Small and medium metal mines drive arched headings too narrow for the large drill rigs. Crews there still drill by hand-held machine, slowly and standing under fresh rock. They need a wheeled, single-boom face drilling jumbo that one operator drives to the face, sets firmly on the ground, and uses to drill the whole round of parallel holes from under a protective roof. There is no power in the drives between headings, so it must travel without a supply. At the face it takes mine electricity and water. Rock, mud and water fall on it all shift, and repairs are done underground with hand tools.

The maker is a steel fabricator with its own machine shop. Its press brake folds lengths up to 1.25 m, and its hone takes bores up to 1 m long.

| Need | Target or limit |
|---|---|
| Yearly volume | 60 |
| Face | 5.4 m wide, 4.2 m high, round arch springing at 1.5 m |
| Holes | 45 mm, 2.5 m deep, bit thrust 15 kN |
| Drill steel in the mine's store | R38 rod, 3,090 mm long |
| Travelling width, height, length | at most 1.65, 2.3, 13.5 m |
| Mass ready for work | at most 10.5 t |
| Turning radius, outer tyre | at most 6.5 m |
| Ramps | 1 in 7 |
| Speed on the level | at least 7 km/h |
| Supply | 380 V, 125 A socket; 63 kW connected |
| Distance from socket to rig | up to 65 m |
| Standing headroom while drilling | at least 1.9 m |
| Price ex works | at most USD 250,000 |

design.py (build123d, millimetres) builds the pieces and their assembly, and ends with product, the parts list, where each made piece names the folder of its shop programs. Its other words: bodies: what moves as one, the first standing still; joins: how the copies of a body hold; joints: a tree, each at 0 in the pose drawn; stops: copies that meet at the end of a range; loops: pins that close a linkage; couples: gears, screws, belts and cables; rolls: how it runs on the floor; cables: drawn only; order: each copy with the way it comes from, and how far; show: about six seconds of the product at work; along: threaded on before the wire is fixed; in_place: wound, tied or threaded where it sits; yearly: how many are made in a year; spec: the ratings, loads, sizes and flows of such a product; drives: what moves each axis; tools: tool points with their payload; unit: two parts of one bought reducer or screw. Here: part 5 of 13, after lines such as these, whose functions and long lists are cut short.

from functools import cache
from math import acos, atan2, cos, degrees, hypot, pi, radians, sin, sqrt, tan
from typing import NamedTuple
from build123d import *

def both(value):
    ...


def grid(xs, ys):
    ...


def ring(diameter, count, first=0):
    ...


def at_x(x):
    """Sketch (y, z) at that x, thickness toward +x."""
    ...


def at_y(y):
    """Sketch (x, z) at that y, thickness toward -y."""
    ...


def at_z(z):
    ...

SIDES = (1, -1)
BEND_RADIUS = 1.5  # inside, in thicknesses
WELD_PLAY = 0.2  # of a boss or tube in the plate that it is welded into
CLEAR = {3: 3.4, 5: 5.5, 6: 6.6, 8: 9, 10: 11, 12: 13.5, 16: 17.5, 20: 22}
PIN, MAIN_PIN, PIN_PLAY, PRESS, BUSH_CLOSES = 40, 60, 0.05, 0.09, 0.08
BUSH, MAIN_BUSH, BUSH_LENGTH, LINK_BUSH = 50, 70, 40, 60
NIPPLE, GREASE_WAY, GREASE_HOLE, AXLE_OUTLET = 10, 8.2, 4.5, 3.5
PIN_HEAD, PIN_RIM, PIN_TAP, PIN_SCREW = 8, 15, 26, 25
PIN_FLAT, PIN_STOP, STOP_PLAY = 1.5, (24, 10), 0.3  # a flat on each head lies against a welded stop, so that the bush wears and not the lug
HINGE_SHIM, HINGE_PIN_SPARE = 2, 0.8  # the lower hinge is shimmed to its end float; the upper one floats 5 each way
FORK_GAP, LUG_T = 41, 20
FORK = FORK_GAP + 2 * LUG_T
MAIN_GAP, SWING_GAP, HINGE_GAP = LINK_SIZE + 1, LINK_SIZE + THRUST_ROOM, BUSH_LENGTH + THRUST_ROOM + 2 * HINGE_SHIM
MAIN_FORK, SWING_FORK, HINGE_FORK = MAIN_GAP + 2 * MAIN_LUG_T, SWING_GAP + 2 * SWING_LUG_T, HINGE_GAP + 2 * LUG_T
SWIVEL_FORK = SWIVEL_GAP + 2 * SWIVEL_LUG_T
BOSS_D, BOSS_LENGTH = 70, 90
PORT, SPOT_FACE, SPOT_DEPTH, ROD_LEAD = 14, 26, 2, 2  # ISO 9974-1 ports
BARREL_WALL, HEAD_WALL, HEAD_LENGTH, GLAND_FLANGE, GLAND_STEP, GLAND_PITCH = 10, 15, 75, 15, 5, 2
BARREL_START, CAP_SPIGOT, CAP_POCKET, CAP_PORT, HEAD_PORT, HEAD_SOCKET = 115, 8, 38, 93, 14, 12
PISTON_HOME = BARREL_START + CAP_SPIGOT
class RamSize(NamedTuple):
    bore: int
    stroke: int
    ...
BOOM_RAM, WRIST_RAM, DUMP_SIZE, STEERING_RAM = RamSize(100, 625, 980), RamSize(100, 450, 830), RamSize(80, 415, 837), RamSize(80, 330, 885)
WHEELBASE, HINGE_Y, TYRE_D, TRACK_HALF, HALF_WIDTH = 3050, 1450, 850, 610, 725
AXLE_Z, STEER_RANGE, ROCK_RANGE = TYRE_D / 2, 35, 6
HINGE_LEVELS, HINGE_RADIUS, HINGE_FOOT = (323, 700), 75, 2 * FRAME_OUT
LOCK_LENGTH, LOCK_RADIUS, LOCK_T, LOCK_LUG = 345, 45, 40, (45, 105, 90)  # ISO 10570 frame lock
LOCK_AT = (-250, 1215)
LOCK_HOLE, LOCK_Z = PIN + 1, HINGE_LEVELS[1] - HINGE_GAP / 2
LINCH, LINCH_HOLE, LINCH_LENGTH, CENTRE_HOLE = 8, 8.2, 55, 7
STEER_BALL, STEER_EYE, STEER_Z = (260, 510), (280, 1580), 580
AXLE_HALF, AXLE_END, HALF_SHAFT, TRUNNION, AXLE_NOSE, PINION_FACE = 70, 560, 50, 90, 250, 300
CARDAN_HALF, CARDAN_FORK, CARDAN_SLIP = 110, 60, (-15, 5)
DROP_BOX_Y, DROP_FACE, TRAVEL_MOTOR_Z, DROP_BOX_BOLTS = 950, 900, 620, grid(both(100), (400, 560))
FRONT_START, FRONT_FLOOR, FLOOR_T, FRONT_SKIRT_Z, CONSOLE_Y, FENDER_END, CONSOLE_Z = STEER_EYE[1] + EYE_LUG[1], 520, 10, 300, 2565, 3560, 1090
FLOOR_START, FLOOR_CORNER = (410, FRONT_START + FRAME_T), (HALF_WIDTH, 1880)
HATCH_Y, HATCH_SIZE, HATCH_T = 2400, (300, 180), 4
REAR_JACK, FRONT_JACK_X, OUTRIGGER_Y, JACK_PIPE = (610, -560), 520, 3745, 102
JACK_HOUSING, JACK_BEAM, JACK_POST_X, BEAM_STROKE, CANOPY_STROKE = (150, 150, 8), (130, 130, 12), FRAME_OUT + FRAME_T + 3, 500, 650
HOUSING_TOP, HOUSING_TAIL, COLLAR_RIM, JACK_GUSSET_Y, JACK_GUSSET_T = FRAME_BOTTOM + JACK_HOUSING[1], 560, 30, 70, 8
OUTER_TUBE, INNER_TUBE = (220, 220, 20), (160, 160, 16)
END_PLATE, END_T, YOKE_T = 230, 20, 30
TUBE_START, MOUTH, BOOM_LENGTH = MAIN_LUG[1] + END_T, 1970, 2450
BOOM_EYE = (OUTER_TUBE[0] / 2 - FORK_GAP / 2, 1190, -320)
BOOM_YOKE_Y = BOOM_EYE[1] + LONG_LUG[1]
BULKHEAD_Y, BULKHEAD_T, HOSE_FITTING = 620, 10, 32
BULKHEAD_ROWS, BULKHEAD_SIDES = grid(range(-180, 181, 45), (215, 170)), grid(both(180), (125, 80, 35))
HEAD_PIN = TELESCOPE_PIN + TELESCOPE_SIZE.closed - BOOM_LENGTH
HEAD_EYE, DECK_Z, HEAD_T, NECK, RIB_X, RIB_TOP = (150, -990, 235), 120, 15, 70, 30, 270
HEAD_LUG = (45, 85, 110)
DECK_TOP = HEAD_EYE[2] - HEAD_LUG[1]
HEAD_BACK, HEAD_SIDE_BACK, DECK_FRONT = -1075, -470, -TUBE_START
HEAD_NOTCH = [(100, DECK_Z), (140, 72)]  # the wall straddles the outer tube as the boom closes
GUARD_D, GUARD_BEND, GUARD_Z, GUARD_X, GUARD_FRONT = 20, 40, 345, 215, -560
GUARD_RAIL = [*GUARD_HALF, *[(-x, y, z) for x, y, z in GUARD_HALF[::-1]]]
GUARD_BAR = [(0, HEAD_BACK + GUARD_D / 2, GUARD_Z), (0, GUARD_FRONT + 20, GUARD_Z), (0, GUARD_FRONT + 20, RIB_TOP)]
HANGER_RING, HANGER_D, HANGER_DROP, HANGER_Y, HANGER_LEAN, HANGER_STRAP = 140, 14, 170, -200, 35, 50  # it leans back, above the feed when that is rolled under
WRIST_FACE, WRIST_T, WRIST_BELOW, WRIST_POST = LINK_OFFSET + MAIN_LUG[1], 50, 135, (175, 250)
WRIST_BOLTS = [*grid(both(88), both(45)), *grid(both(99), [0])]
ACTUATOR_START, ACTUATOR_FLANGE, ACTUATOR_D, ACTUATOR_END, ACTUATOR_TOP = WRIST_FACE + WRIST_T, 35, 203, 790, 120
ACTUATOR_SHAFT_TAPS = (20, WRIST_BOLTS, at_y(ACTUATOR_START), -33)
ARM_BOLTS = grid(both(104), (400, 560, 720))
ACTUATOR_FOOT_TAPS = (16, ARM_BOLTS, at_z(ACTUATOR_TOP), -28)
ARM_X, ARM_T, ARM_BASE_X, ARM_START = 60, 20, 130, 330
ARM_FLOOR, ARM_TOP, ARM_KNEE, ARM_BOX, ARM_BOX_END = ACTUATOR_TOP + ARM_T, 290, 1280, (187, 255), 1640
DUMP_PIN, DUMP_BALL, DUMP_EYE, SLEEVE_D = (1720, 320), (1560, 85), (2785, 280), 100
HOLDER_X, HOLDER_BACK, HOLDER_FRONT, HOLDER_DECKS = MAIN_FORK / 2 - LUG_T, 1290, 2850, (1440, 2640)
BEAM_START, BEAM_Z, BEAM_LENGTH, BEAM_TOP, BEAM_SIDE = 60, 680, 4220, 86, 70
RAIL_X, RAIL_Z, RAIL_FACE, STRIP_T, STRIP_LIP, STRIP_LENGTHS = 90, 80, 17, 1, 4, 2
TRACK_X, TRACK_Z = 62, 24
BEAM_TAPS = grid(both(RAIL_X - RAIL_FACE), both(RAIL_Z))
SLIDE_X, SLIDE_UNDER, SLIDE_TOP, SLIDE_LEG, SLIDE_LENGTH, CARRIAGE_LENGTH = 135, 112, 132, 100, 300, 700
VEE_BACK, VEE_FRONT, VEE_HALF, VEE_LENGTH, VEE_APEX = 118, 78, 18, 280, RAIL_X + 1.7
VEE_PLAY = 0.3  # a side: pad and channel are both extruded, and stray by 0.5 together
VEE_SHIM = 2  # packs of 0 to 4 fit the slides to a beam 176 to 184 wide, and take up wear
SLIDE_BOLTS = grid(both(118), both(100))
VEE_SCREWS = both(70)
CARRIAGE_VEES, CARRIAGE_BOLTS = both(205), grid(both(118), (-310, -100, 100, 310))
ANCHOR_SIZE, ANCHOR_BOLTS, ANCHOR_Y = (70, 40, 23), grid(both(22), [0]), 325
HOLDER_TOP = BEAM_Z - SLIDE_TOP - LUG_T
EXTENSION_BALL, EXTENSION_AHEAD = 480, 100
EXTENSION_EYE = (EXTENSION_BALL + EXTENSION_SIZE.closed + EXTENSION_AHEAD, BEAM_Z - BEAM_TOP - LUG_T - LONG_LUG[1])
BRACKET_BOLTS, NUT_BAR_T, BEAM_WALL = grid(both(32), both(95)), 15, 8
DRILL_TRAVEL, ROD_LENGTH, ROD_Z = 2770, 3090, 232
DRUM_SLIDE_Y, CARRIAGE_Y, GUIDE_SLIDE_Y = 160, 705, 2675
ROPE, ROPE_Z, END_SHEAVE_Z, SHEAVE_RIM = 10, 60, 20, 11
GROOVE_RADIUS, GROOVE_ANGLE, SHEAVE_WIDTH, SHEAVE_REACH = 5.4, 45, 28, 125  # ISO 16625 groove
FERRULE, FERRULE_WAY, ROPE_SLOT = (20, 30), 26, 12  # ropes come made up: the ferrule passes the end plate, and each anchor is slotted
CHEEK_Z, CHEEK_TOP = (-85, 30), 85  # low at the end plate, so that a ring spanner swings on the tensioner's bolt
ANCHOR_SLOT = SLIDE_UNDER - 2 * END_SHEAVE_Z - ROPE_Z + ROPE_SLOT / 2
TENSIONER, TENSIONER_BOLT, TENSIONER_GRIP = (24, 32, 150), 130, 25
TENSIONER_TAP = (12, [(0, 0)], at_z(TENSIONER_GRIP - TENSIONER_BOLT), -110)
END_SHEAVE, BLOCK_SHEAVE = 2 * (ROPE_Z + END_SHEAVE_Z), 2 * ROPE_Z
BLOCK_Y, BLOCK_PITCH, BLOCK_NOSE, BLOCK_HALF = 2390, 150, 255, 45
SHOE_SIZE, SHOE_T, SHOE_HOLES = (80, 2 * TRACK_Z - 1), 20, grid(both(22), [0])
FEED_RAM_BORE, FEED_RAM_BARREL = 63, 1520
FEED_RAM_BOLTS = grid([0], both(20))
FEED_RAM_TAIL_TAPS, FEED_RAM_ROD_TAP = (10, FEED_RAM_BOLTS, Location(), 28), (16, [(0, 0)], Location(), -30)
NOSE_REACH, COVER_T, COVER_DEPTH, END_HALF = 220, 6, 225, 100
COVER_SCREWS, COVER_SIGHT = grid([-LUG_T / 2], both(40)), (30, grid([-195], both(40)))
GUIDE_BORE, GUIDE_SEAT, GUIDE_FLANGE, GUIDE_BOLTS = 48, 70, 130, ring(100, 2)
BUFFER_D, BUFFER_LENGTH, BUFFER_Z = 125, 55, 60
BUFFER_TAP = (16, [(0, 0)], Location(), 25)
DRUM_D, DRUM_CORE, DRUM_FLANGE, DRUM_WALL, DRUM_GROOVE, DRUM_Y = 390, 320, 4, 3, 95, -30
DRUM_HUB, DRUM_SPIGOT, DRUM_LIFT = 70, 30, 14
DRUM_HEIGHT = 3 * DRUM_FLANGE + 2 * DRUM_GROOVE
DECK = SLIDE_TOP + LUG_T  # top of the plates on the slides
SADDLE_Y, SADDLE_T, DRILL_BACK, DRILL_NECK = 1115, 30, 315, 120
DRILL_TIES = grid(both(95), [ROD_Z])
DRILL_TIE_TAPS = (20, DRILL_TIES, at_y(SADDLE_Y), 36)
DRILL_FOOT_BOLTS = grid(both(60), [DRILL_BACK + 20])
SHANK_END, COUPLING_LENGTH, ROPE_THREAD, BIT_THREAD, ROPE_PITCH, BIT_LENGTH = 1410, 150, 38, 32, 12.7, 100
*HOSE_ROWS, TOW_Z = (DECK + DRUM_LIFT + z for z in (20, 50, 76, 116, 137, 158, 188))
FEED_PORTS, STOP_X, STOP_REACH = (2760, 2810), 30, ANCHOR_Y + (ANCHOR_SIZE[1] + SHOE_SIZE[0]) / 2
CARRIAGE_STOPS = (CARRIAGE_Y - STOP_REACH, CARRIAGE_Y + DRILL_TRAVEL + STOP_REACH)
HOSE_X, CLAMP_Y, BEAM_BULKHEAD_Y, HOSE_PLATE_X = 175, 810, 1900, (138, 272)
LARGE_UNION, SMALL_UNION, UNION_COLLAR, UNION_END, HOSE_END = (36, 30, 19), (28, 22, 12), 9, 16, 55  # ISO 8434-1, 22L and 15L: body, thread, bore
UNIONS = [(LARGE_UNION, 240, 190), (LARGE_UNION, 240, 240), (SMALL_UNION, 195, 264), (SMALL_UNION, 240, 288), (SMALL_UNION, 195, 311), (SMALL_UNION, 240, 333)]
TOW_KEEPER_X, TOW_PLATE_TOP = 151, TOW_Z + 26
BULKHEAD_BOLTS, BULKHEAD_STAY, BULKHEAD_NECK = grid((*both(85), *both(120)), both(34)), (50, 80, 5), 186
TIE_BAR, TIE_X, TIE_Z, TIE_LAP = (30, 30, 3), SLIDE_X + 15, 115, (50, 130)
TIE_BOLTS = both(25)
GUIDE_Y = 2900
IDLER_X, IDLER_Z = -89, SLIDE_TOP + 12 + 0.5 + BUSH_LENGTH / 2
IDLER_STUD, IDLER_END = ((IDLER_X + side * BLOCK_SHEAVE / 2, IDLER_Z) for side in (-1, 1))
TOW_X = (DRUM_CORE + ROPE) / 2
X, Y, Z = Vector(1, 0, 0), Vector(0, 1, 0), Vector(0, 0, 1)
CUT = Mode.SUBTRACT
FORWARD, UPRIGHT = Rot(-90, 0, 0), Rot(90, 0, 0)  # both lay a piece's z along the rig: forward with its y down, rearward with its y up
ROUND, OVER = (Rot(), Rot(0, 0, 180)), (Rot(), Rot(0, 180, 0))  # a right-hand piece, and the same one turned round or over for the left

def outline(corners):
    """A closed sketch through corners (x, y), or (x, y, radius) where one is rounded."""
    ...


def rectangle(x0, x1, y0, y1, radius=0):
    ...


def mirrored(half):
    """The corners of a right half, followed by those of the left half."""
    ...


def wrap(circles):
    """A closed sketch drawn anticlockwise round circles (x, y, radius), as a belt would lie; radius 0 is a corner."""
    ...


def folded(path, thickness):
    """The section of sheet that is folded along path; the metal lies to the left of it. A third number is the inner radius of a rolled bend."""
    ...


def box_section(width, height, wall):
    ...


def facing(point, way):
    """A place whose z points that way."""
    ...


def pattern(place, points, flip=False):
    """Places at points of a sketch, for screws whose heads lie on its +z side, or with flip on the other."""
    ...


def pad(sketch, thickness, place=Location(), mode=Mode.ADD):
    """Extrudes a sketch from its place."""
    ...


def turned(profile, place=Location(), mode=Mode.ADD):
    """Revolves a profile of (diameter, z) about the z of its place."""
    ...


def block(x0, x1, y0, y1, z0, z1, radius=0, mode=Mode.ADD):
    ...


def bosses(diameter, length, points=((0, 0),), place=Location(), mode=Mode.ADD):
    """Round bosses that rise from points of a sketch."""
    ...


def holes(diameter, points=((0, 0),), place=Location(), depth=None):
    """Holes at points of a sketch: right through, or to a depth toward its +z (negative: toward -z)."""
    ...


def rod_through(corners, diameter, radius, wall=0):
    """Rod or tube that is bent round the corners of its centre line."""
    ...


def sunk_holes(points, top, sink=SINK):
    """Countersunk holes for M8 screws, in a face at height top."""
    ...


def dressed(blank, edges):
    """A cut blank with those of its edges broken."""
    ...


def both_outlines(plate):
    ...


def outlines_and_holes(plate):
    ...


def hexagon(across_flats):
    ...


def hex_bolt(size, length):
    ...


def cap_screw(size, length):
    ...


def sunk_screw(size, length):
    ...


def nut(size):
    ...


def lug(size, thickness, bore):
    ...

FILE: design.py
@cache
def make_boom_gusset():
    """Hangs from the side of the outer tube, and is the outer lug of a boom cylinder."""
    with BuildPart() as part:
        _, y, z = BOOM_EYE
        pad(outline([(y - 48, z - 48, 45), (BOOM_YOKE_Y, z - 48), (BOOM_YOKE_Y, 60), (y - 400, 60), (y - 400, -40), (y - 48, z + 100, 30)]), LUG_T)
        holes(PIN, [(y, z)])
    return part.part


@cache
def make_boom_yoke():
    with BuildPart() as part:
        half, z = (OUTER_TUBE[0] + WELD_PLAY) / 2, BOOM_EYE[2]
        pad(outline(mirrored([(half + 32, z - 78, 15), (half + 32, 70), (half, 70), (half, -half, 2 * OUTER_TUBE[2])])), YOKE_T)
    return part.part


@cache
def hose_bulkhead_blank():
    with BuildPart() as part:
        half = (OUTER_TUBE[0] + WELD_PLAY) / 2
        pad(outline(mirrored([(half, half, 2 * OUTER_TUBE[2]), (half, -10), (212, -10, 15), (212, 247, 25)])), BULKHEAD_T)
        holes(HOSE_FITTING, BULKHEAD_ROWS + BULKHEAD_SIDES)
    return part.part


@cache
def make_hose_bulkhead():
    return dressed(hose_bulkhead_blank(), outlines_and_holes)


@cache
def make_head_side():
    with BuildPart() as part:
        pad(outline([(-TUBE_START, -58), (-TUBE_START, 58), (HEAD_SIDE_BACK, 58, 30), (HEAD_SIDE_BACK, -58, 30)]), HEAD_T)
        holes(BOSS_D, [(HEAD_PIN, 0)])
    return part.part


def make_head_lug():
    return lug(HEAD_LUG, LUG_T, PIN)


@cache
def make_head_deck():
    """Reaches back over the outer tube, and carries the wrist cylinders."""
    with BuildPart() as part:
        pad(outline(mirrored([(GUARD_X + 15, HEAD_BACK + LUG_T / 2), (GUARD_X + 15, -900, 40), (NECK, -780, 60), (NECK, DECK_FRONT)])), DECK_TOP - DECK_Z)
    return part.part


@cache
def make_head_block():
    """Bridges the top of the inner tube, and leads the pull of the wrist cylinders into its walls."""
    with BuildPart() as part:
        pad(rectangle(-NECK, NECK, HEAD_SIDE_BACK, DECK_FRONT), DECK_Z - INNER_TUBE[1] / 2)
    return part.part


@cache
def make_head_rib():
    with BuildPart() as part:
        back = HEAD_BACK + LUG_T / 2
        pad(outline([(back, DECK_TOP), (DECK_FRONT, DECK_TOP), (DECK_FRONT, DECK_TOP + 15), (-420, RIB_TOP, 60), (back, RIB_TOP)]), LUG_T)
    return part.part


@cache
def make_head_wall():
    with BuildPart() as part:
        pad(outline(mirrored([*HEAD_NOTCH, (GUARD_X + 15, HEAD_NOTCH[1][1], 20), (GUARD_X + 15, DECK_TOP + 70, 20), (GUARD_X - 40, GUARD_Z - GUARD_D / 2), (GUARD_X - 70, GUARD_Z - GUARD_D / 2), (GUARD_X - 90, RIB_TOP + 5, 15)])), LUG_T)
    return part.part


@cache
def make_guard_rail():
    with BuildPart() as part:
        rod_through(GUARD_RAIL, GUARD_D, GUARD_BEND)
    return part.part


@cache
def make_guard_bar():
    with BuildPart() as part:
        rod_through(GUARD_BAR, GUARD_D, GUARD_BEND)
    return part.part


@cache
def make_hose_hanger():
    """A ring on a strap, through which the hose bundle runs."""
    with BuildPart() as part:
        outer = HANGER_RING / 2 + HANGER_D
        bosses(2 * outer, BULKHEAD_T, [(0, -HANGER_DROP - outer)])
        pad(rectangle(-HANGER_STRAP / 2, HANGER_STRAP / 2, -HANGER_DROP - HANGER_D / 2, 0), BULKHEAD_T)
        holes(HANGER_RING, [(0, -HANGER_DROP - outer)])
    return part.part


# ---------------------------------------------------------------- Wrist, roll arm and holder


@cache
def make_wrist_plate():
    with BuildPart() as part:
        x, z = WRIST_POST
        pad(outline(mirrored([(160, -WRIST_BELOW, 30), (160, -20, 200), (x + 70, z - 100, 60), (x + 70, z + 82, 10)])), WRIST_T)
        holes(CLEAR[20], WRIST_BOLTS)
    return part.part


@cache
def make_wrist_rib():
    """Stiffens the plate from the swing lugs up to those of a cylinder."""
    with BuildPart() as part:
        top = WRIST_POST[1] - SWIVEL_FORK / 2
        pad(outline([(WRIST_FACE, -110), (WRIST_FACE, top), (WRIST_FACE - 75, top), (WRIST_FACE - 75, 0, 80), (WRIST_FACE - 15, -110)]), YOKE_T)
    return part.part


@cache
def make_roll_actuator_shaft():
    with BuildPart() as part:
        along, end = facing((0, ACTUATOR_START, 0), Y), ACTUATOR_END - ACTUATOR_START
        turned([(0, 0), (232, 0), (240, 4), (240, ACTUATOR_FLANGE), (119.9, ACTUATOR_FLANGE), (119.9, end - 60), (150, end - 60), (150, end - 30), (0, end - 30)], along)
        holes(*ACTUATOR_SHAFT_TAPS)
    return part.part


@cache
def make_roll_actuator_housing():
    with BuildPart() as part:
        along, start, end = facing((0, ACTUATOR_START, 0), Y), ACTUATOR_FLANGE + 0.1, ACTUATOR_END - ACTUATOR_START
        turned([(0, start), (230, start), (230, start + 50), (ACTUATOR_D, start + 60), (ACTUATOR_D, end - 10), (ACTUATOR_D - 20, end), (0, end)], along)
        block(-ARM_BASE_X, ARM_BASE_X, ARM_START + 30, ACTUATOR_END - 25, ACTUATOR_TOP - 45, ACTUATOR_TOP, 10)
        block(-45, 45, 560, 680, -135, -80, 6)  # holding valves
        turned([(0, 0), (120, 0), (120, end - 60.1), (150.5, end - 60.1), (150.5, end - 29.9), (0, end - 29.9)], along, CUT)
        holes(*ACTUATOR_FOOT_TAPS)
    return part.part


def make_actuator_screw():
    return cap_screw(20, 80)


@cache
def make_arm_base():
    with BuildPart() as part:
        pad(rectangle(-ARM_BASE_X, ARM_BASE_X, ARM_START, 1000), ARM_T)
        holes(CLEAR[16], ARM_BOLTS)
    return part.part


@cache
def make_arm_side():
    with BuildPart() as part:
        pad(outline([(ARM_START, ARM_FLOOR), (1000, ARM_FLOOR), (1060, 185, 120), (ARM_KNEE, 185), (ARM_KNEE, ARM_TOP + 15), (ARM_START, ARM_TOP - 15, 20)]), ARM_T)
        pad(wrap([(ARM_KNEE, 185, 0), (*DUMP_BALL, 70), (*DUMP_PIN, 75), (ARM_KNEE, ARM_TOP + 15, 0)]), ARM_T)
        holes(SLEEVE_D + WELD_PLAY, [DUMP_PIN])
        holes(BOSS_D, [DUMP_BALL])
    return part.part


@cache
def make_dump_sleeve():
    with BuildPart() as part:
        end = ARM_X + ARM_T
        half = [(SLEEVE_D, end - 1), (SLEEVE_D - 2, end), (MAIN_BUSH + 2, end), (MAIN_BUSH, end - 1), (MAIN_BUSH, end - BUSH_LENGTH), (MAIN_PIN + 4, end - BUSH_LENGTH)]
        turned([*half, *[(d, -z) for d, z in half[::-1]]])
    return part.part


@cache
def make_arm_web():
    """With the floor, it closes the arm to a box that bears the twist of a feed that is rolled aside."""
    with BuildPart() as part:
        pad(rectangle(-ARM_X, ARM_X, ARM_START + 30, ARM_BOX_END), ARM_T)
    return part.part


@cache
def make_arm_floor():
    with BuildPart() as part:
        pad(rectangle(-ARM_X, ARM_X, 800, ARM_BOX_END), ARM_T)
    return part.part


@cache
def make_arm_end():
    with BuildPart() as part:
        pad(rectangle(-ARM_X, ARM_X, ARM_BOX[0], ARM_BOX[1] + ARM_T), 12)
    return part.part


@cache
def make_arm_gusset():
    """Shields the front of the actuator."""
    with BuildPart() as part:
        pad(outline([(600, ARM_FLOOR - 6), (680, -70, 25), (770, -70, 25), (1000, ARM_FLOOR - 6)]), BULKHEAD_T)
    return part.part


@cache
def holder_boss(bore):
    """Set flush into the holder's side, and bored in line with its fellow after welding"""
    with BuildPart() as part:
        lead = (MAIN_PIN + 2 - bore) / 2
        turned([(MAIN_PIN + 2, 0), (SLEEVE_D - 2, 0), (SLEEVE_D, 1), (SLEEVE_D, LUG_T - 1), (SLEEVE_D - 2, LUG_T), (MAIN_PIN + 2, LUG_T), (bore, LUG_T - lead), (bore, lead)])
    return part.part


def make_holder_boss():
    return holder_boss(MAIN_PIN)


@cache
def holder_side_blank():
    with BuildPart() as part:
        y, z = DUMP_PIN
        pad(outline([(HOLDER_BACK, HOLDER_TOP), (HOLDER_BACK, 330), (y - 100, z - 80, 40), (y + 110, z - 80, 40), (y + 260, 335, 60), (DUMP_EYE[0] - 330, 335, 60), (DUMP_EYE[0] - 200, DUMP_EYE[1] - 55, 40), (HOLDER_FRONT, DUMP_EYE[1] - 55, 40), (HOLDER_FRONT, HOLDER_TOP)]), LUG_T)
        holes(SLEEVE_D + WELD_PLAY, [DUMP_PIN])
        holes(BOSS_D, [DUMP_EYE, EXTENSION_EYE])
    return part.part


@cache
def make_holder_side():
    return dressed(holder_side_blank(), both_outlines)


@cache
def make_holder_deck():
    with BuildPart() as part:
        pad(rectangle(-SLIDE_X, SLIDE_X, -SLIDE_LENGTH / 2, SLIDE_LENGTH / 2, 10), LUG_T)
        holes(CLEAR[12], SLIDE_BOLTS)
    return part.part


@cache
def make_holder_cover():
    """Ties the two sides between the decks."""
    with BuildPart() as part:
        pad(rectangle(-MAIN_FORK / 2, MAIN_FORK / 2, HOLDER_DECKS[0] + SLIDE_LENGTH / 2, HOLDER_DECKS[1] - SLIDE_LENGTH / 2), 12)
    return part.part


@cache
def make_holder_end():
    with BuildPart() as part:
        pad(rectangle(-HOLDER_X, HOLDER_X, DUMP_EYE[1] + 60, HOLDER_TOP - 10), 12)
    return part.part


# ---------------------------------------------------------------- Feed


def beam_section():
    """Four corner rails on a box whose side walls carry the tracks of the sheave block."""
    tip, r = RAIL_X - RAIL_FACE, BEND_RADIUS * STRIP_T
    outer = [(BEAM_SIDE, 48, 6), (62, 58, 6), (62, 66, 2), (66, 70, 2), (tip, RAIL_Z - RAIL_FACE, r), (RAIL_X, RAIL_Z, r), (tip, RAIL_Z + RAIL_FACE, r), (62, BEAM_TOP, 4)]
    inner = [(TRACK_X, TRACK_Z, 1), (56, TRACK_Z, 1), (56, 48, 6), (50, 60, 6), (50, BEAM_TOP - BEAM_WALL, 4)]
    with BuildSketch() as sketch:
        for quarter, mode in ((outer, Mode.ADD), (inner, CUT)):
            add(outline(mirrored([*[(x, -z, r) for x, z, r in quarter[::-1]], *quarter])), mode=mode)
    return sketch.sketch


def slide_section():
    """Straddles two rails; each leg has a channel for vee pads and their shims."""
    low, high = RAIL_Z - VEE_HALF, RAIL_Z + VEE_HALF
    return outline(mirrored([(SLIDE_LEG, SLIDE_UNDER, 5), (SLIDE_LEG, high), (VEE_BACK + VEE_SHIM, high), (VEE_BACK + VEE_SHIM, low), (SLIDE_LEG, low), (SLIDE_LEG, low - 12, 2), (SLIDE_X, low - 12, 4), (SLIDE_X, SLIDE_TOP, 3)]))


def union_holes(side):
    for (body, *_), x, z in UNIONS:
        holes(body + WELD_PLAY, [(side * x, z)])


def vee_section():
    half, mouth = VEE_HALF - VEE_PLAY, VEE_APEX - VEE_FRONT
    return outline([(VEE_BACK, -half), (VEE_BACK, half), (VEE_FRONT, half), (VEE_FRONT, mouth), (VEE_APEX, 0), (VEE_FRONT, -mouth), (VEE_FRONT, -half)])


@cache
def make_feed_beam():
    with BuildPart() as part:
        pad(beam_section(), BEAM_LENGTH)
        holes(10, BEAM_TAPS, depth=33)
        holes(10, BEAM_TAPS, at_z(BEAM_LENGTH), -33)
        holes(CLEAR[12], BRACKET_BOLTS, at_y(0) * Pos(0, EXTENSION_BALL - BEAM_START), -BEAM_TOP)
        holes(10, [(z, y) for y, z in BULKHEAD_BOLTS], at_x(0) * Pos(0, BEAM_BULKHEAD_Y), -RAIL_X)
        holes(8, [(STOP_X, y + screw) for y in CARRIAGE_STOPS for screw, _ in SHOE_HOLES], at_y(0), BEAM_TOP)
        holes(24.5, grid([0], (*FEED_PORTS, BLOCK_Y, BLOCK_Y + BLOCK_PITCH)), at_x(0), -RAIL_X)  # for the hoses, and for greasing the sheave block
    return part.part


@cache
def make_rail_strip():
    """Its lips grip behind the rail, whose apex is the origin."""
    with BuildPart() as part:
        f, lip = RAIL_FACE, STRIP_LIP
        pad(folded([(-f - lip, f - lip), (-f, f), (0, 0), (-f, -f), (-f - lip, lip - f)], STRIP_T), BEAM_LENGTH / STRIP_LENGTHS)
    return part.part


@cache
def rail_slide(length, bolts, vees):
    """Along z, with the web toward +y."""
    with BuildPart() as part:
        pad(slide_section(), length, at_z(-length / 2))
        holes(12, bolts, at_y(SLIDE_TOP), 27)
        holes(CLEAR[8], [(RAIL_Z, z + screw) for z in vees for screw in VEE_SCREWS], at_x(0))
    return part.part


@cache
def make_short_slide():
    with BuildPart() as part:
        add(rail_slide(SLIDE_LENGTH, tuple(SLIDE_BOLTS), (0,)))
        holes(10, grid([TIE_Z], TIE_BOLTS), at_x(-SLIDE_X), 27)
    return part.part


@cache
def make_drill_carriage():
    with BuildPart() as part:
        add(rail_slide(CARRIAGE_LENGTH, tuple(CARRIAGE_BOLTS), CARRIAGE_VEES))
        holes(CLEAR[10], [(x, z) for z in both(ANCHOR_Y) for x, _ in ANCHOR_BOLTS], at_y(0))
    return part.part


@cache
def make_vee_pad():
    with BuildPart() as part:
        pad(vee_section(), VEE_LENGTH, at_z(-VEE_LENGTH / 2))
        holes(8, grid([0], VEE_SCREWS), at_x(0))  # tapped through, so that the screws never bottom as shims come out
    return part.part


@cache
def make_vee_shim():
    """Leaves of 0.25 to 1, pushed in from the end of the channel, and drawn as one"""
    with BuildPart() as part:
        half = VEE_HALF - 1
        pad(rectangle(-half, half, -VEE_LENGTH / 2, VEE_LENGTH / 2, 2), VEE_SHIM, at_x(VEE_BACK))
        holes(CLEAR[8], grid([0], VEE_SCREWS), at_x(0))
    return part.part


def make_vee_screw():
    return cap_screw(8, 35)


@cache
def anchor_blank(stock):
    with BuildPart() as part:
        width, length, height = ANCHOR_SIZE
        pad(rectangle(-width / 2, width / 2, -length / 2, length / 2, 4), height + stock)
    return part.part


@cache
def make_rope_anchor():
    """The rope is laid in its slot, which the carriage closes; the ferrule bears on its inner face."""
    with BuildPart() as part:
        _, length, height = ANCHOR_SIZE
        add(anchor_blank(0))
        holes(10, ANCHOR_BOLTS)
        block(-ROPE_SLOT / 2, ROPE_SLOT / 2, -length, length, height - ANCHOR_SLOT, height, mode=CUT)
    return part.part


@cache
def sheave(pitch):
    with BuildPart() as part:
        outer, half, rim, flank = pitch + 2 * SHEAVE_RIM, BUSH_LENGTH / 2, SHEAVE_WIDTH / 2, radians(GROOVE_ANGLE / 2)
        apex = pitch - ROPE + 2 * GROOVE_RADIUS * (1 - 1 / sin(flank))
        mouth = (outer + 2 - apex) / 2 * tan(flank)
        turned([(BUSH, -half), (80, -half), (90, -rim), (outer, -rim), (outer, rim), (90, rim), (80, half), (BUSH, half)])
        turned([(apex, 0, GROOVE_RADIUS), (outer + 2, -mouth), (outer + 2, mouth)], mode=CUT)
    return part.part


def make_end_sheave():
    return sheave(END_SHEAVE)


def make_block_sheave():
    return sheave(BLOCK_SHEAVE)


@cache
def make_beam_end_plate():
    with BuildPart() as part:
        pad(outline(mirrored([(END_HALF - 15, -105), (END_HALF, -90), (END_HALF, 94, 4)])), LUG_T)
        holes(CLEAR[10], [*BEAM_TAPS, *FEED_RAM_BOLTS])
        holes(CLEAR[12], [(0, ROPE_Z)])
        holes(FERRULE_WAY, [(0, -ROPE_Z)])
        for side in SIDES:
            holes(8, [(z, LUG_T / 2) for _, z in COVER_SCREWS], at_x(side * END_HALF), -side * 18)
    return part.part


@cache
def make_sheave_cover_half():
    """Two are welded together, since so deep a channel meets the ram of the brake"""
    with BuildPart() as part:
        pad(folded([(END_HALF, 0), (END_HALF, -LUG_T - COVER_DEPTH), (0, -LUG_T - COVER_DEPTH)], COVER_T), 220, at_z(-110))
        holes(CLEAR[8], COVER_SCREWS, at_x(0))
        holes(*COVER_SIGHT, at_x(0))
    return part.part


@cache
def make_nose_cheek():
    """Two carry the sheave at each end of the beam."""
    with BuildPart() as part:
        low, high = CHEEK_Z
        pad(outline([(0, low), (NOSE_REACH, low), (NOSE_REACH, CHEEK_TOP), (100, CHEEK_TOP), (45, high, 20), (0, high)]), LUG_T)
        holes(PIN, [(SHEAVE_REACH, END_SHEAVE_Z)])
    return part.part


@cache
def make_nose_plate():
    with BuildPart() as part:
        pad(outline(mirrored([(55, -90, 10), (55, 100), (100, 145), (100, ROD_Z + 50), (55, ROD_Z + 95)])), LUG_T)
        holes(GUIDE_SEAT + 0.5, [(0, ROD_Z)])
        holes(10, GUIDE_BOLTS, Pos(0, ROD_Z))
        holes(CLEAR[16], [(0, BUFFER_Z + 55)])
    return part.part


@cache
def make_nose_pad():
    with BuildPart() as part:
        turned([(0, 0), (BUFFER_D, 0), (BUFFER_D, 10), (BUFFER_D - 15, BUFFER_LENGTH, 12), (0, BUFFER_LENGTH)])
        holes(*BUFFER_TAP)
    return part.part


@cache
def make_rod_guide():
    with BuildPart() as part:
        turned([(GUIDE_BORE + 8, -15), (GUIDE_FLANGE, -15), (GUIDE_FLANGE, 0), (GUIDE_SEAT, 0), (GUIDE_SEAT, 28), (GUIDE_SEAT - 4, 30), (GUIDE_BORE + 2, 30), (GUIDE_BORE, 29), (GUIDE_BORE, -11)])
        holes(CLEAR[10], GUIDE_BOLTS)
    return part.part


@cache
def make_guide_base():
    with BuildPart() as part:
        front = GUIDE_Y - GUIDE_SLIDE_Y + LUG_T + 15
        pad(outline(mirrored([(SLIDE_X, -125, 10), (SLIDE_X, 125), (85, front, 10)])), 12)
        holes(CLEAR[12], SLIDE_BOLTS)
        holes(30 + WELD_PLAY, [(IDLER_X, 0)])
    return part.part


def greased_axle(blank, top, outlet):
    """A way from the hollow screw of its cap to a cross hole."""
    add(blank)
    holes(GREASE_HOLE, place=at_z(top), depth=outlet - top - 4)
    holes(AXLE_OUTLET, [(0, outlet)], at_x(0))


@cache
def idler_blank():
    with BuildPart() as part:
        d, top = PIN - PIN_PLAY, BUSH_LENGTH + 1
        turned([(0, -12), (30, -12), (30, 0), (d, 0), (d, top - 1), (d - 2, top), (0, top)])
        holes(16, place=at_z(top), depth=-PIN_TAP)
    return part.part


@cache
def make_idler_axle():
    """Its sheave draws the middle guide and the hose drum back as the drill returns."""
    with BuildPart() as part:
        greased_axle(idler_blank(), BUSH_LENGTH + 1, 8)
    return part.part


@cache
def make_guide_stand():
    with BuildPart() as part:
        pad(outline(mirrored([(72, SLIDE_TOP + 12), (72, ROD_Z + 75, 25)])), LUG_T)
        holes(GUIDE_SEAT + 0.5, [(0, ROD_Z)])
        holes(10, GUIDE_BOLTS, Pos(0, ROD_Z))
    return part.part


@cache
def make_block_cheek():
    with BuildPart() as part:
        pad(wrap([(0, 0, BLOCK_HALF), (BLOCK_NOSE, -BLOCK_HALF, 0), (BLOCK_NOSE, BLOCK_HALF, 0)]), LUG_T)
        holes(PIN, grid((0, BLOCK_PITCH), [0]))
        holes(8, SHOE_HOLES, Pos(BLOCK_PITCH / 2, 0))
    return part.part


@cache
def make_block_bridge():
    with BuildPart() as part:
        pad(rectangle(-FORK / 2 - 6, FORK / 2 + 6, -BLOCK_HALF - 6, BLOCK_HALF + 6, 4), LUG_T)
        holes(CLEAR[16])
    return part.part


@cache
def make_block_shoe():
    with BuildPart() as part:
        pad(rectangle(-SHOE_SIZE[0] / 2, SHOE_SIZE[0] / 2, -SHOE_SIZE[1] / 2, SHOE_SIZE[1] / 2, 4), SHOE_T)
        sunk_holes(SHOE_HOLES, SHOE_T)
    return part.part


def make_shoe_screw():
    return sunk_screw(8, 35)


@cache
def plain_barrel(bore, rod, stroke, length):
    """A bought cylinder's barrel, from its tail along z; the piston stops 40 short of the mouth."""
    with BuildPart() as part:
        bosses(bore + 12, length)
        holes(bore, place=at_z(length - 40), depth=-stroke - 40)
        holes(rod + 0.1, place=at_z(length), depth=-40)
    return part.part


@cache
def plain_rod(bore, rod, stroke, proud):
    """Its rod and piston, closed, with the rod's end at z = 0."""
    with BuildPart() as part:
        back = -proud - stroke - 80
        turned([(0, back), (bore - 0.1, back), (bore - 0.1, back + 40), (rod, back + 40), (rod, 0), (0, 0)])
    return part.part


@cache
def make_feed_cylinder():
    with BuildPart() as part:
        add(plain_barrel(FEED_RAM_BORE, 40, DRILL_TRAVEL / 2, FEED_RAM_BARREL))
        holes(*FEED_RAM_TAIL_TAPS)
    return part.part


@cache
def make_feed_cylinder_rod():
    with BuildPart() as part:
        add(plain_rod(FEED_RAM_BORE, 40, DRILL_TRAVEL / 2, BEAM_LENGTH - FEED_RAM_BARREL - BLOCK_Y - BLOCK_NOSE - LUG_T))
        holes(*FEED_RAM_ROD_TAP)
    return part.part


@cache
def make_rope_tensioner():
    """Swaged on its rope, and measured from the head of the bolt that draws it in by up to 70. Its flats keep it from turning: against the beam's wall, or in a spanner."""
    with BuildPart() as part:
        (width, height, length), mouth = TENSIONER, TENSIONER_GRIP - TENSIONER_BOLT
        block(-width / 2, width / 2, -height / 2, height / 2, mouth - 40, mouth, 3)
        bosses(20, length, place=at_z(mouth - length))
        holes(*TENSIONER_TAP)
    return part.part


def make_tensioner_bolt():
    return hex_bolt(12, TENSIONER_BOLT)


def make_tensioner_nut():
    """Self-locking and only snug: it is the collar of its bolt."""
    return nut(12)


@cache
def make_extension_bracket():
    with BuildPart() as part:
        pad(rectangle(-52, 52, -115, 115, 8), LUG_T)
        holes(CLEAR[12], BRACKET_BOLTS)
    return part.part


@cache
def make_nut_bar():
    """Lies in the beam, whose floor is too thin for a thread."""
    with BuildPart() as part:
        pad(rectangle(-13, 13, -115, 115, 4), NUT_BAR_T)
        holes(12, [(0, y) for x, y in BRACKET_BOLTS if x > 0])
    return part.part


def make_extension_bracket_screw():
    return hex_bolt(12, 45)


@cache
def make_drum_plate():
    with BuildPart() as part:
        y = DRUM_Y - DRUM_SLIDE_Y
        pad(wrap([(0, y, 70), (SLIDE_X - 10, -115, 10), (SLIDE_X - 10, 115, 10), (10 - SLIDE_X, 115, 10), (10 - SLIDE_X, -115, 10)]), LUG_T)
        holes(CLEAR[12], [(x, y) for x, y in SLIDE_BOLTS if y > 0] + [(x, y) for x, y in SLIDE_BOLTS if y < 0])
        holes(DRUM_SPIGOT + WELD_PLAY, [(0, y)])
    return part.part


@cache
def drum_axle_blank():
    with BuildPart() as part:
        d, shoulder, top = PIN - PIN_PLAY, DRUM_LIFT - 0.2, DRUM_LIFT + DRUM_HEIGHT + 1
        turned([(0, -LUG_T), (DRUM_SPIGOT, -LUG_T), (DRUM_SPIGOT, 0), (BUSH, 0), (BUSH, shoulder), (d, shoulder), (d, top - 1), (d - 2, top), (0, top)])
        holes(16, place=at_z(top), depth=-PIN_TAP)
    return part.part


@cache
def make_drum_axle():
    """Grease fills the hub between its two bushes."""
    with BuildPart() as part:
        top = DRUM_LIFT + DRUM_HEIGHT + 1
        greased_axle(drum_axle_blank(), top, top - BUSH_LENGTH - 6)
    return part.part


@cache
def make_hose_drum():
    """One of its two grooves. The hoses bend at a radius of 170 on it; compact DN19 hose bears 120."""
    with BuildPart() as part:
        bosses(DRUM_CORE, DRUM_GROOVE)
        holes(DRUM_CORE - 2 * DRUM_WALL)
    return part.part


@cache
def make_drum_flange():
    with BuildPart() as part:
        bosses(DRUM_D, DRUM_FLANGE)
        holes(DRUM_HUB + WELD_PLAY)
    return part.part


@cache
def make_drum_hub():
    with BuildPart() as part:
        end = DRUM_HEIGHT / 2
        half = [(DRUM_HUB, end - 1), (DRUM_HUB - 2, end), (BUSH + 2, end), (BUSH, end - 1), (BUSH, end - BUSH_LENGTH), (PIN + 4, end - BUSH_LENGTH)]
        turned([*half, *[(d, -z) for d, z in half[::-1]]])
    return part.part


@cache
def make_tie_bar():
    """Takes the middle rod guide along with the hose drum. It buckles at 13 kN with pinned ends, and the ropes press it with 3."""
    with BuildPart() as part:
        pad(box_section(*TIE_BAR), GUIDE_SLIDE_Y - DRUM_SLIDE_Y - 2 * TIE_LAP[0], at_z(DRUM_SLIDE_Y + TIE_LAP[0]))
    return part.part


@cache
def make_tie_spacer():
    with BuildPart() as part:
        pad(rectangle(-45, TIE_LAP[1], -TIE_BAR[1] / 2, TIE_BAR[1] / 2, 3), TIE_X - SLIDE_X)
        holes(CLEAR[10], grid(TIE_BOLTS, [0]))
    return part.part


@cache
def make_saddle_base():
    with BuildPart() as part:
        half = CARRIAGE_LENGTH / 2
        side = [(80, DRILL_BACK, 10), (SLIDE_X, CARRIAGE_Y - half + 15), (SLIDE_X, SADDLE_Y + SADDLE_T + 15, 10)]
        wing = [(SLIDE_X, CLAMP_Y - 150, 30), (HOSE_PLATE_X[1] + 8, CLAMP_Y - 35, 15), (HOSE_PLATE_X[1] + 8, CLAMP_Y + 35, 15), (SLIDE_X, CLAMP_Y + 150, 30)]  # under the hose plate
        corners = mirrored(side)
        pad(outline([*corners[:2], *wing, *corners[2:]]), LUG_T)
        holes(CLEAR[12], CARRIAGE_BOLTS, Pos(0, CARRIAGE_Y))
        holes(12, DRILL_FOOT_BOLTS)
        holes(22, [(x, CARRIAGE_Y + y) for y in both(ANCHOR_Y) for x, _ in ANCHOR_BOLTS])
    return part.part


@cache
def saddle_ring_blank():
    with BuildPart() as part:
        pad(outline(mirrored([(90, DECK), (125, DECK + 45), (125, ROD_Z + 40), (55, ROD_Z + 100)])), SADDLE_T)
        holes(DRILL_NECK + 2, [(0, ROD_Z)])
    return part.part


@cache
def make_saddle_ring():
    """The idler rope is laid in its slot, which the drill's neck closes."""
    with BuildPart() as part:
        add(saddle_ring_blank())
        holes(CLEAR[20], DRILL_TIES)
        pad(wrap([(*IDLER_END, ROPE_SLOT / 2), (IDLER_END[0], ROD_Z - 20, ROPE_SLOT / 2)]), SADDLE_T, mode=CUT)
    return part.part

@cache
def make_hose_clamp_plate():
    """Stands on the saddle with its whole width: 25 MPa for each kN in the tow rope. A screw closes the slot of that rope."""
    with BuildPart() as part:
        inner, outer = HOSE_PLATE_X
        pad(outline([(inner, DECK), (outer, DECK), (outer, TOW_PLATE_TOP, 20), (inner, TOW_PLATE_TOP)]), LUG_T)
        pad(wrap([(TOW_X, TOW_Z, ROPE_SLOT / 2), (inner - 10, TOW_Z, ROPE_SLOT / 2)]), LUG_T, mode=CUT)
        union_holes(1)
        holes(8, [(TOW_KEEPER_X, LUG_T / 2)], at_y(TOW_PLATE_TOP), TOW_PLATE_TOP - TOW_Z)
    return part.part


@cache
def union(size):
    """A weld-in bulkhead union, which the drill's pounding cannot loosen."""
    with BuildPart() as part:
        (body, thread, bore), shoulder = size, LUG_T / 2 + UNION_COLLAR
        half = [(body, shoulder), (thread, shoulder), (thread, shoulder + UNION_END), (bore, shoulder + UNION_END)]
        turned([*half, *[(d, -z) for d, z in half[::-1]]])
    return part.part


def make_large_union():
    return union(LARGE_UNION)


def make_small_union():
    return union(SMALL_UNION)


@cache
def make_beam_bulkhead():
    """Holds the fixed end of the drill's hoses and of two ropes, on the left of the beam. These are set to 1.5 kN; its neck yields at 6.5."""
    with BuildPart() as part:
        foot, half, neck, (inner, outer) = -BEAM_SIDE - BULKHEAD_T, BULKHEAD_STAY[1] / 2, -BULKHEAD_NECK, (-x for x in HOSE_PLATE_X)
        pad(outline([(foot, -half), (foot, half), (neck, half, 15), (neck, DECK - 12, 5), (inner, DECK - 12), (inner, TOW_PLATE_TOP, 12), (outer, TOW_PLATE_TOP, 20), (outer, -half)]), LUG_T)
        union_holes(-1)
        holes(CLEAR[12], [IDLER_STUD, (-TOW_X, TOW_Z)])
    return part.part


@cache
def make_bulkhead_stay():
    """One on each face of the bulkhead takes the ropes' twist to the foot."""
    with BuildPart() as part:
        pad(box_section(*BULKHEAD_STAY), HOSE_PLATE_X[1] - BEAM_SIDE - BULKHEAD_T)
    return part.part


@cache
def make_bulkhead_foot():
    with BuildPart() as part:
        pad(rectangle(-135, 135, -45, 45, 6), BULKHEAD_T)
        holes(CLEAR[10], BULKHEAD_BOLTS)
    return part.part


@cache
def make_rock_drill():
    with BuildPart() as part:
        along = facing((0, 0, ROD_Z), Y)
        block(-80, 80, DRILL_BACK, DRILL_BACK + 60, DECK, DECK + 20, 6)  # foot
        pad(rectangle(-75, 75, DECK, ROD_Z + 80, 22), 560, at_y(DRILL_BACK + 620))  # percussion cylinder
        pad(rectangle(-120, 120, DECK + 24, ROD_Z + 100, 40), SADDLE_Y - DRILL_BACK - 620, at_y(SADDLE_Y))  # gear case
        turned([(0, SADDLE_Y), (DRILL_NECK, SADDLE_Y), (DRILL_NECK, SADDLE_Y + 70), (90, SADDLE_Y + 95), (0, SADDLE_Y + 95)], along)  # flushing head
        bosses(95, 230, [(0, ROD_Z + 95)], at_y(DRILL_BACK + 620))  # rotation motor
        bosses(110, 230, [(DRILL_BACK + 260, ROD_Z + 5)], at_x(-115))  # accumulators
        holes(45, place=along * at_z(SADDLE_Y + 95), depth=-200)
        holes(56, place=along * at_z(SADDLE_Y - 40), depth=-65)
        holes(*DRILL_TIE_TAPS)
        holes(CLEAR[12], DRILL_FOOT_BOLTS)
    return part.part


@cache
def make_drill_shank():
    with BuildPart() as part:
        collar, neck = SADDLE_Y - 40.1, SHANK_END - COUPLING_LENGTH / 2
        turned([(0, collar - 64.8), (55.8, collar - 64.8), (55.8, collar), (44.9, collar), (44.9, neck), (ROPE_THREAD, neck), (ROPE_THREAD, SHANK_END), (0, SHANK_END)])
    return part.part


@cache
def make_coupling_sleeve():
    with BuildPart() as part:
        end = COUPLING_LENGTH / 2
        turned([(ROPE_THREAD, -end), (50, -end), (55, 8 - end), (55, end - 8), (50, end), (ROPE_THREAD, end)])
    return part.part


@cache
def make_drill_rod():
    with BuildPart() as part:
        bosses(ROPE_THREAD, 85)
        pad(hexagon(35), ROD_LENGTH - 155, at_z(85))
        bosses(BIT_THREAD, 70, place=at_z(ROD_LENGTH - 70))
        holes(9.5)
    return part.part


@cache
def make_drill_bit():
    with BuildPart() as part:
        turned([(BIT_THREAD, -65), (41, -65), (41, 5), (45, 22), (36, BIT_LENGTH - 70), (0, BIT_LENGTH - 70), (0, 0), (BIT_THREAD, 0)])
        with Locations(*pattern(at_z(BIT_LENGTH - 71), [(0, 0), *ring(25, 6)])):
            Sphere(4.5)
    return part.part


def rope_thread(diameter, male, start, end):
    """ISO 10208 rope thread."""
    return [{"male": male, "d": diameter, "pitch": ROPE_PITCH, "from": [0, 0, start], "to": [0, 0, end]}]


# ---------------------------------------------------------------- Where the pieces stand


class Ram(NamedTuple):
    """A cylinder in its place: z runs from the ball eye to the rod eye, x along the rod eye's pin."""

    size: RamSize
    barrel: Location
    rod: Location
    port_turns: tuple = (0, 0)  # of cap and head, about z

    @property
    def cap(self):
        return self.barrel * Rot(0, 0, self.port_turns[0])

    @property
    def head(self):
        return self.barrel * at_z(self.size.head_at) * Rot(0, 0, self.port_turns[1])

    @property
    def ball_eye(self):
        return self.barrel * pivot((0, 0, 0), X, -Z)

    @property
    def rod_eye(self):
        return self.rod * pivot((0, 0, 0), X, Z)

    @property
    def cap_port(self):
        return self.cap * Pos(0, self.size.bore / 2 + BARREL_WALL - SPOT_DEPTH, CAP_PORT) * FORWARD * ROUND[1]

    @property
    def head_port(self):
        return self.head * Pos(0, self.size.bore / 2 + HEAD_WALL - SPOT_DEPTH, HEAD_PORT) * FORWARD * ROUND[1]

    @property
    def piston(self):
        return self.rod * at_z(PISTON_HOME - self.size.closed)

    @property
    def travel(self):
        """How far it can close and open from where it stands."""
        out = (self.rod.position - self.barrel.position).length - self.size.closed
        return [-out, self.size.stroke - out]


def axis(place, way=Z):
    """A direction of that place, in the product's frame."""
    return (place * Pos(way)).position - place.position


def ram(size, ball, eye, ports=-Z, port_turns=(0, 0)):
    """ball and eye are the places of its two pins, with z along each pin; ports is the side that its ports face."""
    way = (eye.position - ball.position).normalized()
    across = max(both(axis(eye)), key=lambda x: way.cross(x).dot(ports))
    return Ram(size, Plane(ball.position, across, way).location, Plane(eye.position, across, way).location, port_turns)


def swivel_toward(post, ball):
    """A swivel on its upright pin, turned to face the far end of its cylinder."""
    aim = (post.inverse() * ball).position
    return post * Rot(0, 0, degrees(atan2(-aim.X, aim.Y)))


def pivot(point, along, reach=None):
    """A pin's place: z along the pin, toward its cap, and y the way that its lugs reach from their foot."""
    return Plane(point, Vector(reach).cross(along), along).location if reach else facing(point, along)


def fork(place, gap=FORK_GAP, thickness=LUG_T):
    """The places of the two lugs that carry a pin."""
    return [place * at_z(side * (gap + thickness) / 2) for side in SIDES]


def boss_pair(place, gap=FORK_GAP):
    return [place * Rot(turn, 0, 0) * at_z(gap / 2) for turn in (0, 180)]


def bush_pair(place, length, each=BUSH_LENGTH):
    """Two bushes, flush with the ends of a bore of that length."""
    return [place * Rot(turn, 0, 0) * at_z((length - each) / 2) for turn in (0, 180)]


def pin_stop(place, diameter, length):
    """On the lug under a pin's head, against its flat."""
    return place * Pos(0, -diameter / 2 - PIN_FLAT - STOP_PLAY, -length / 2)


def linch_pin(place, diameter, grip):
    """Through the end of a loose pin."""
    return place * at_z(grip + LINCH) * at_x(diameter / 2)


def swivel_pin(swivel):
    """Its head is uppermost, and stands clear of the lug."""
    return swivel * Rot(180, 0, 0)

# The carrier
HINGES = [pivot((0, HINGE_Y, z), way, Y) for z, way in zip(HINGE_LEVELS, (Z, -Z))]
STEER_BALLS = [pivot((side * STEER_BALL[0], STEER_BALL[1], STEER_Z), Z, Y) for side in SIDES]
HINGE_PINS = [hinge * at_z(way * HINGE_PIN_SPARE / 2) for hinge, way in zip(HINGES, (-1, 1))]
LOCK, LOCK_RUN = Pos(*LOCK_AT, LOCK_Z), FRONT_START - LOCK_LUG[1] - LOCK_AT[1]
LOCK_EYE = pivot((LOCK_AT[0] - sqrt(LOCK_LENGTH**2 - LOCK_RUN**2), LOCK_AT[1] + LOCK_RUN, HINGE_LEVELS[1]), Z, -Y)
LOCK_PINS = [LOCK * Pos(x, 0, HINGE_GAP + LUG_T) * Rot(0, 0, -90) * OVER[1] for x in (0, LOCK_LENGTH)]
STEER_EYES = [pivot((side * STEER_EYE[0], STEER_EYE[1], STEER_Z), Z, -Y) for side in SIDES]
STEER_RAMS = [ram(STEERING_RAM, ball, eye, -side * X) for ball, eye, side in zip(STEER_BALLS, STEER_EYES, SIDES)]
REAR_AXLE, FRONT_AXLE = Pos(0, 0, AXLE_Z), Pos(0, WHEELBASE, AXLE_Z) * Rot(0, 0, 180)
BEARERS = [REAR_AXLE * at_y(side * (AXLE_NOSE - BUSH_LENGTH / 2)) for side in SIDES]
WHEELS = [Pos(side * TRACK_HALF, y, AXLE_Z) * Rot(0, side * 90, 0) for y in (0, WHEELBASE) for side in SIDES]
SHAFT, TRAVEL_MOTOR = REAR_AXLE * FORWARD, Pos(0, DROP_BOX_Y, TRAVEL_MOTOR_Z) * FORWARD
REAR_CROSS, FRONT_CROSS = SHAFT * at_z(HINGE_Y - CARDAN_HALF), SHAFT * at_z(HINGE_Y + CARDAN_HALF)
SKIRT_CHAMFER = Plane((Vector(FLOOR_START) + Vector(FLOOR_CORNER)) / 2, Vector(FLOOR_CORNER) - Vector(FLOOR_START), (Vector(FLOOR_CORNER) - Vector(FLOOR_START)).cross(Z)).location
SKIRT_LEVEL = at_z((FRONT_FLOOR - FLOOR_T + FRONT_SKIRT_Z) / 2)
HATCHES = [SKIRT_LEVEL * turn * at_x(HALF_WIDTH) * Pos(HATCH_Y, 0) for turn in OVER]
OUTRIGGERS = [Pos(0, OUTRIGGER_Y, 0) * turn * Pos(0, -JACK_HOUSING[0] / 2, 0) for turn in ROUND]
JACK_BEAMS = [place * at_z(HOUSING_TOP - JACK_HOUSING[1] / 2) * at_x(0) for place in OUTRIGGERS]
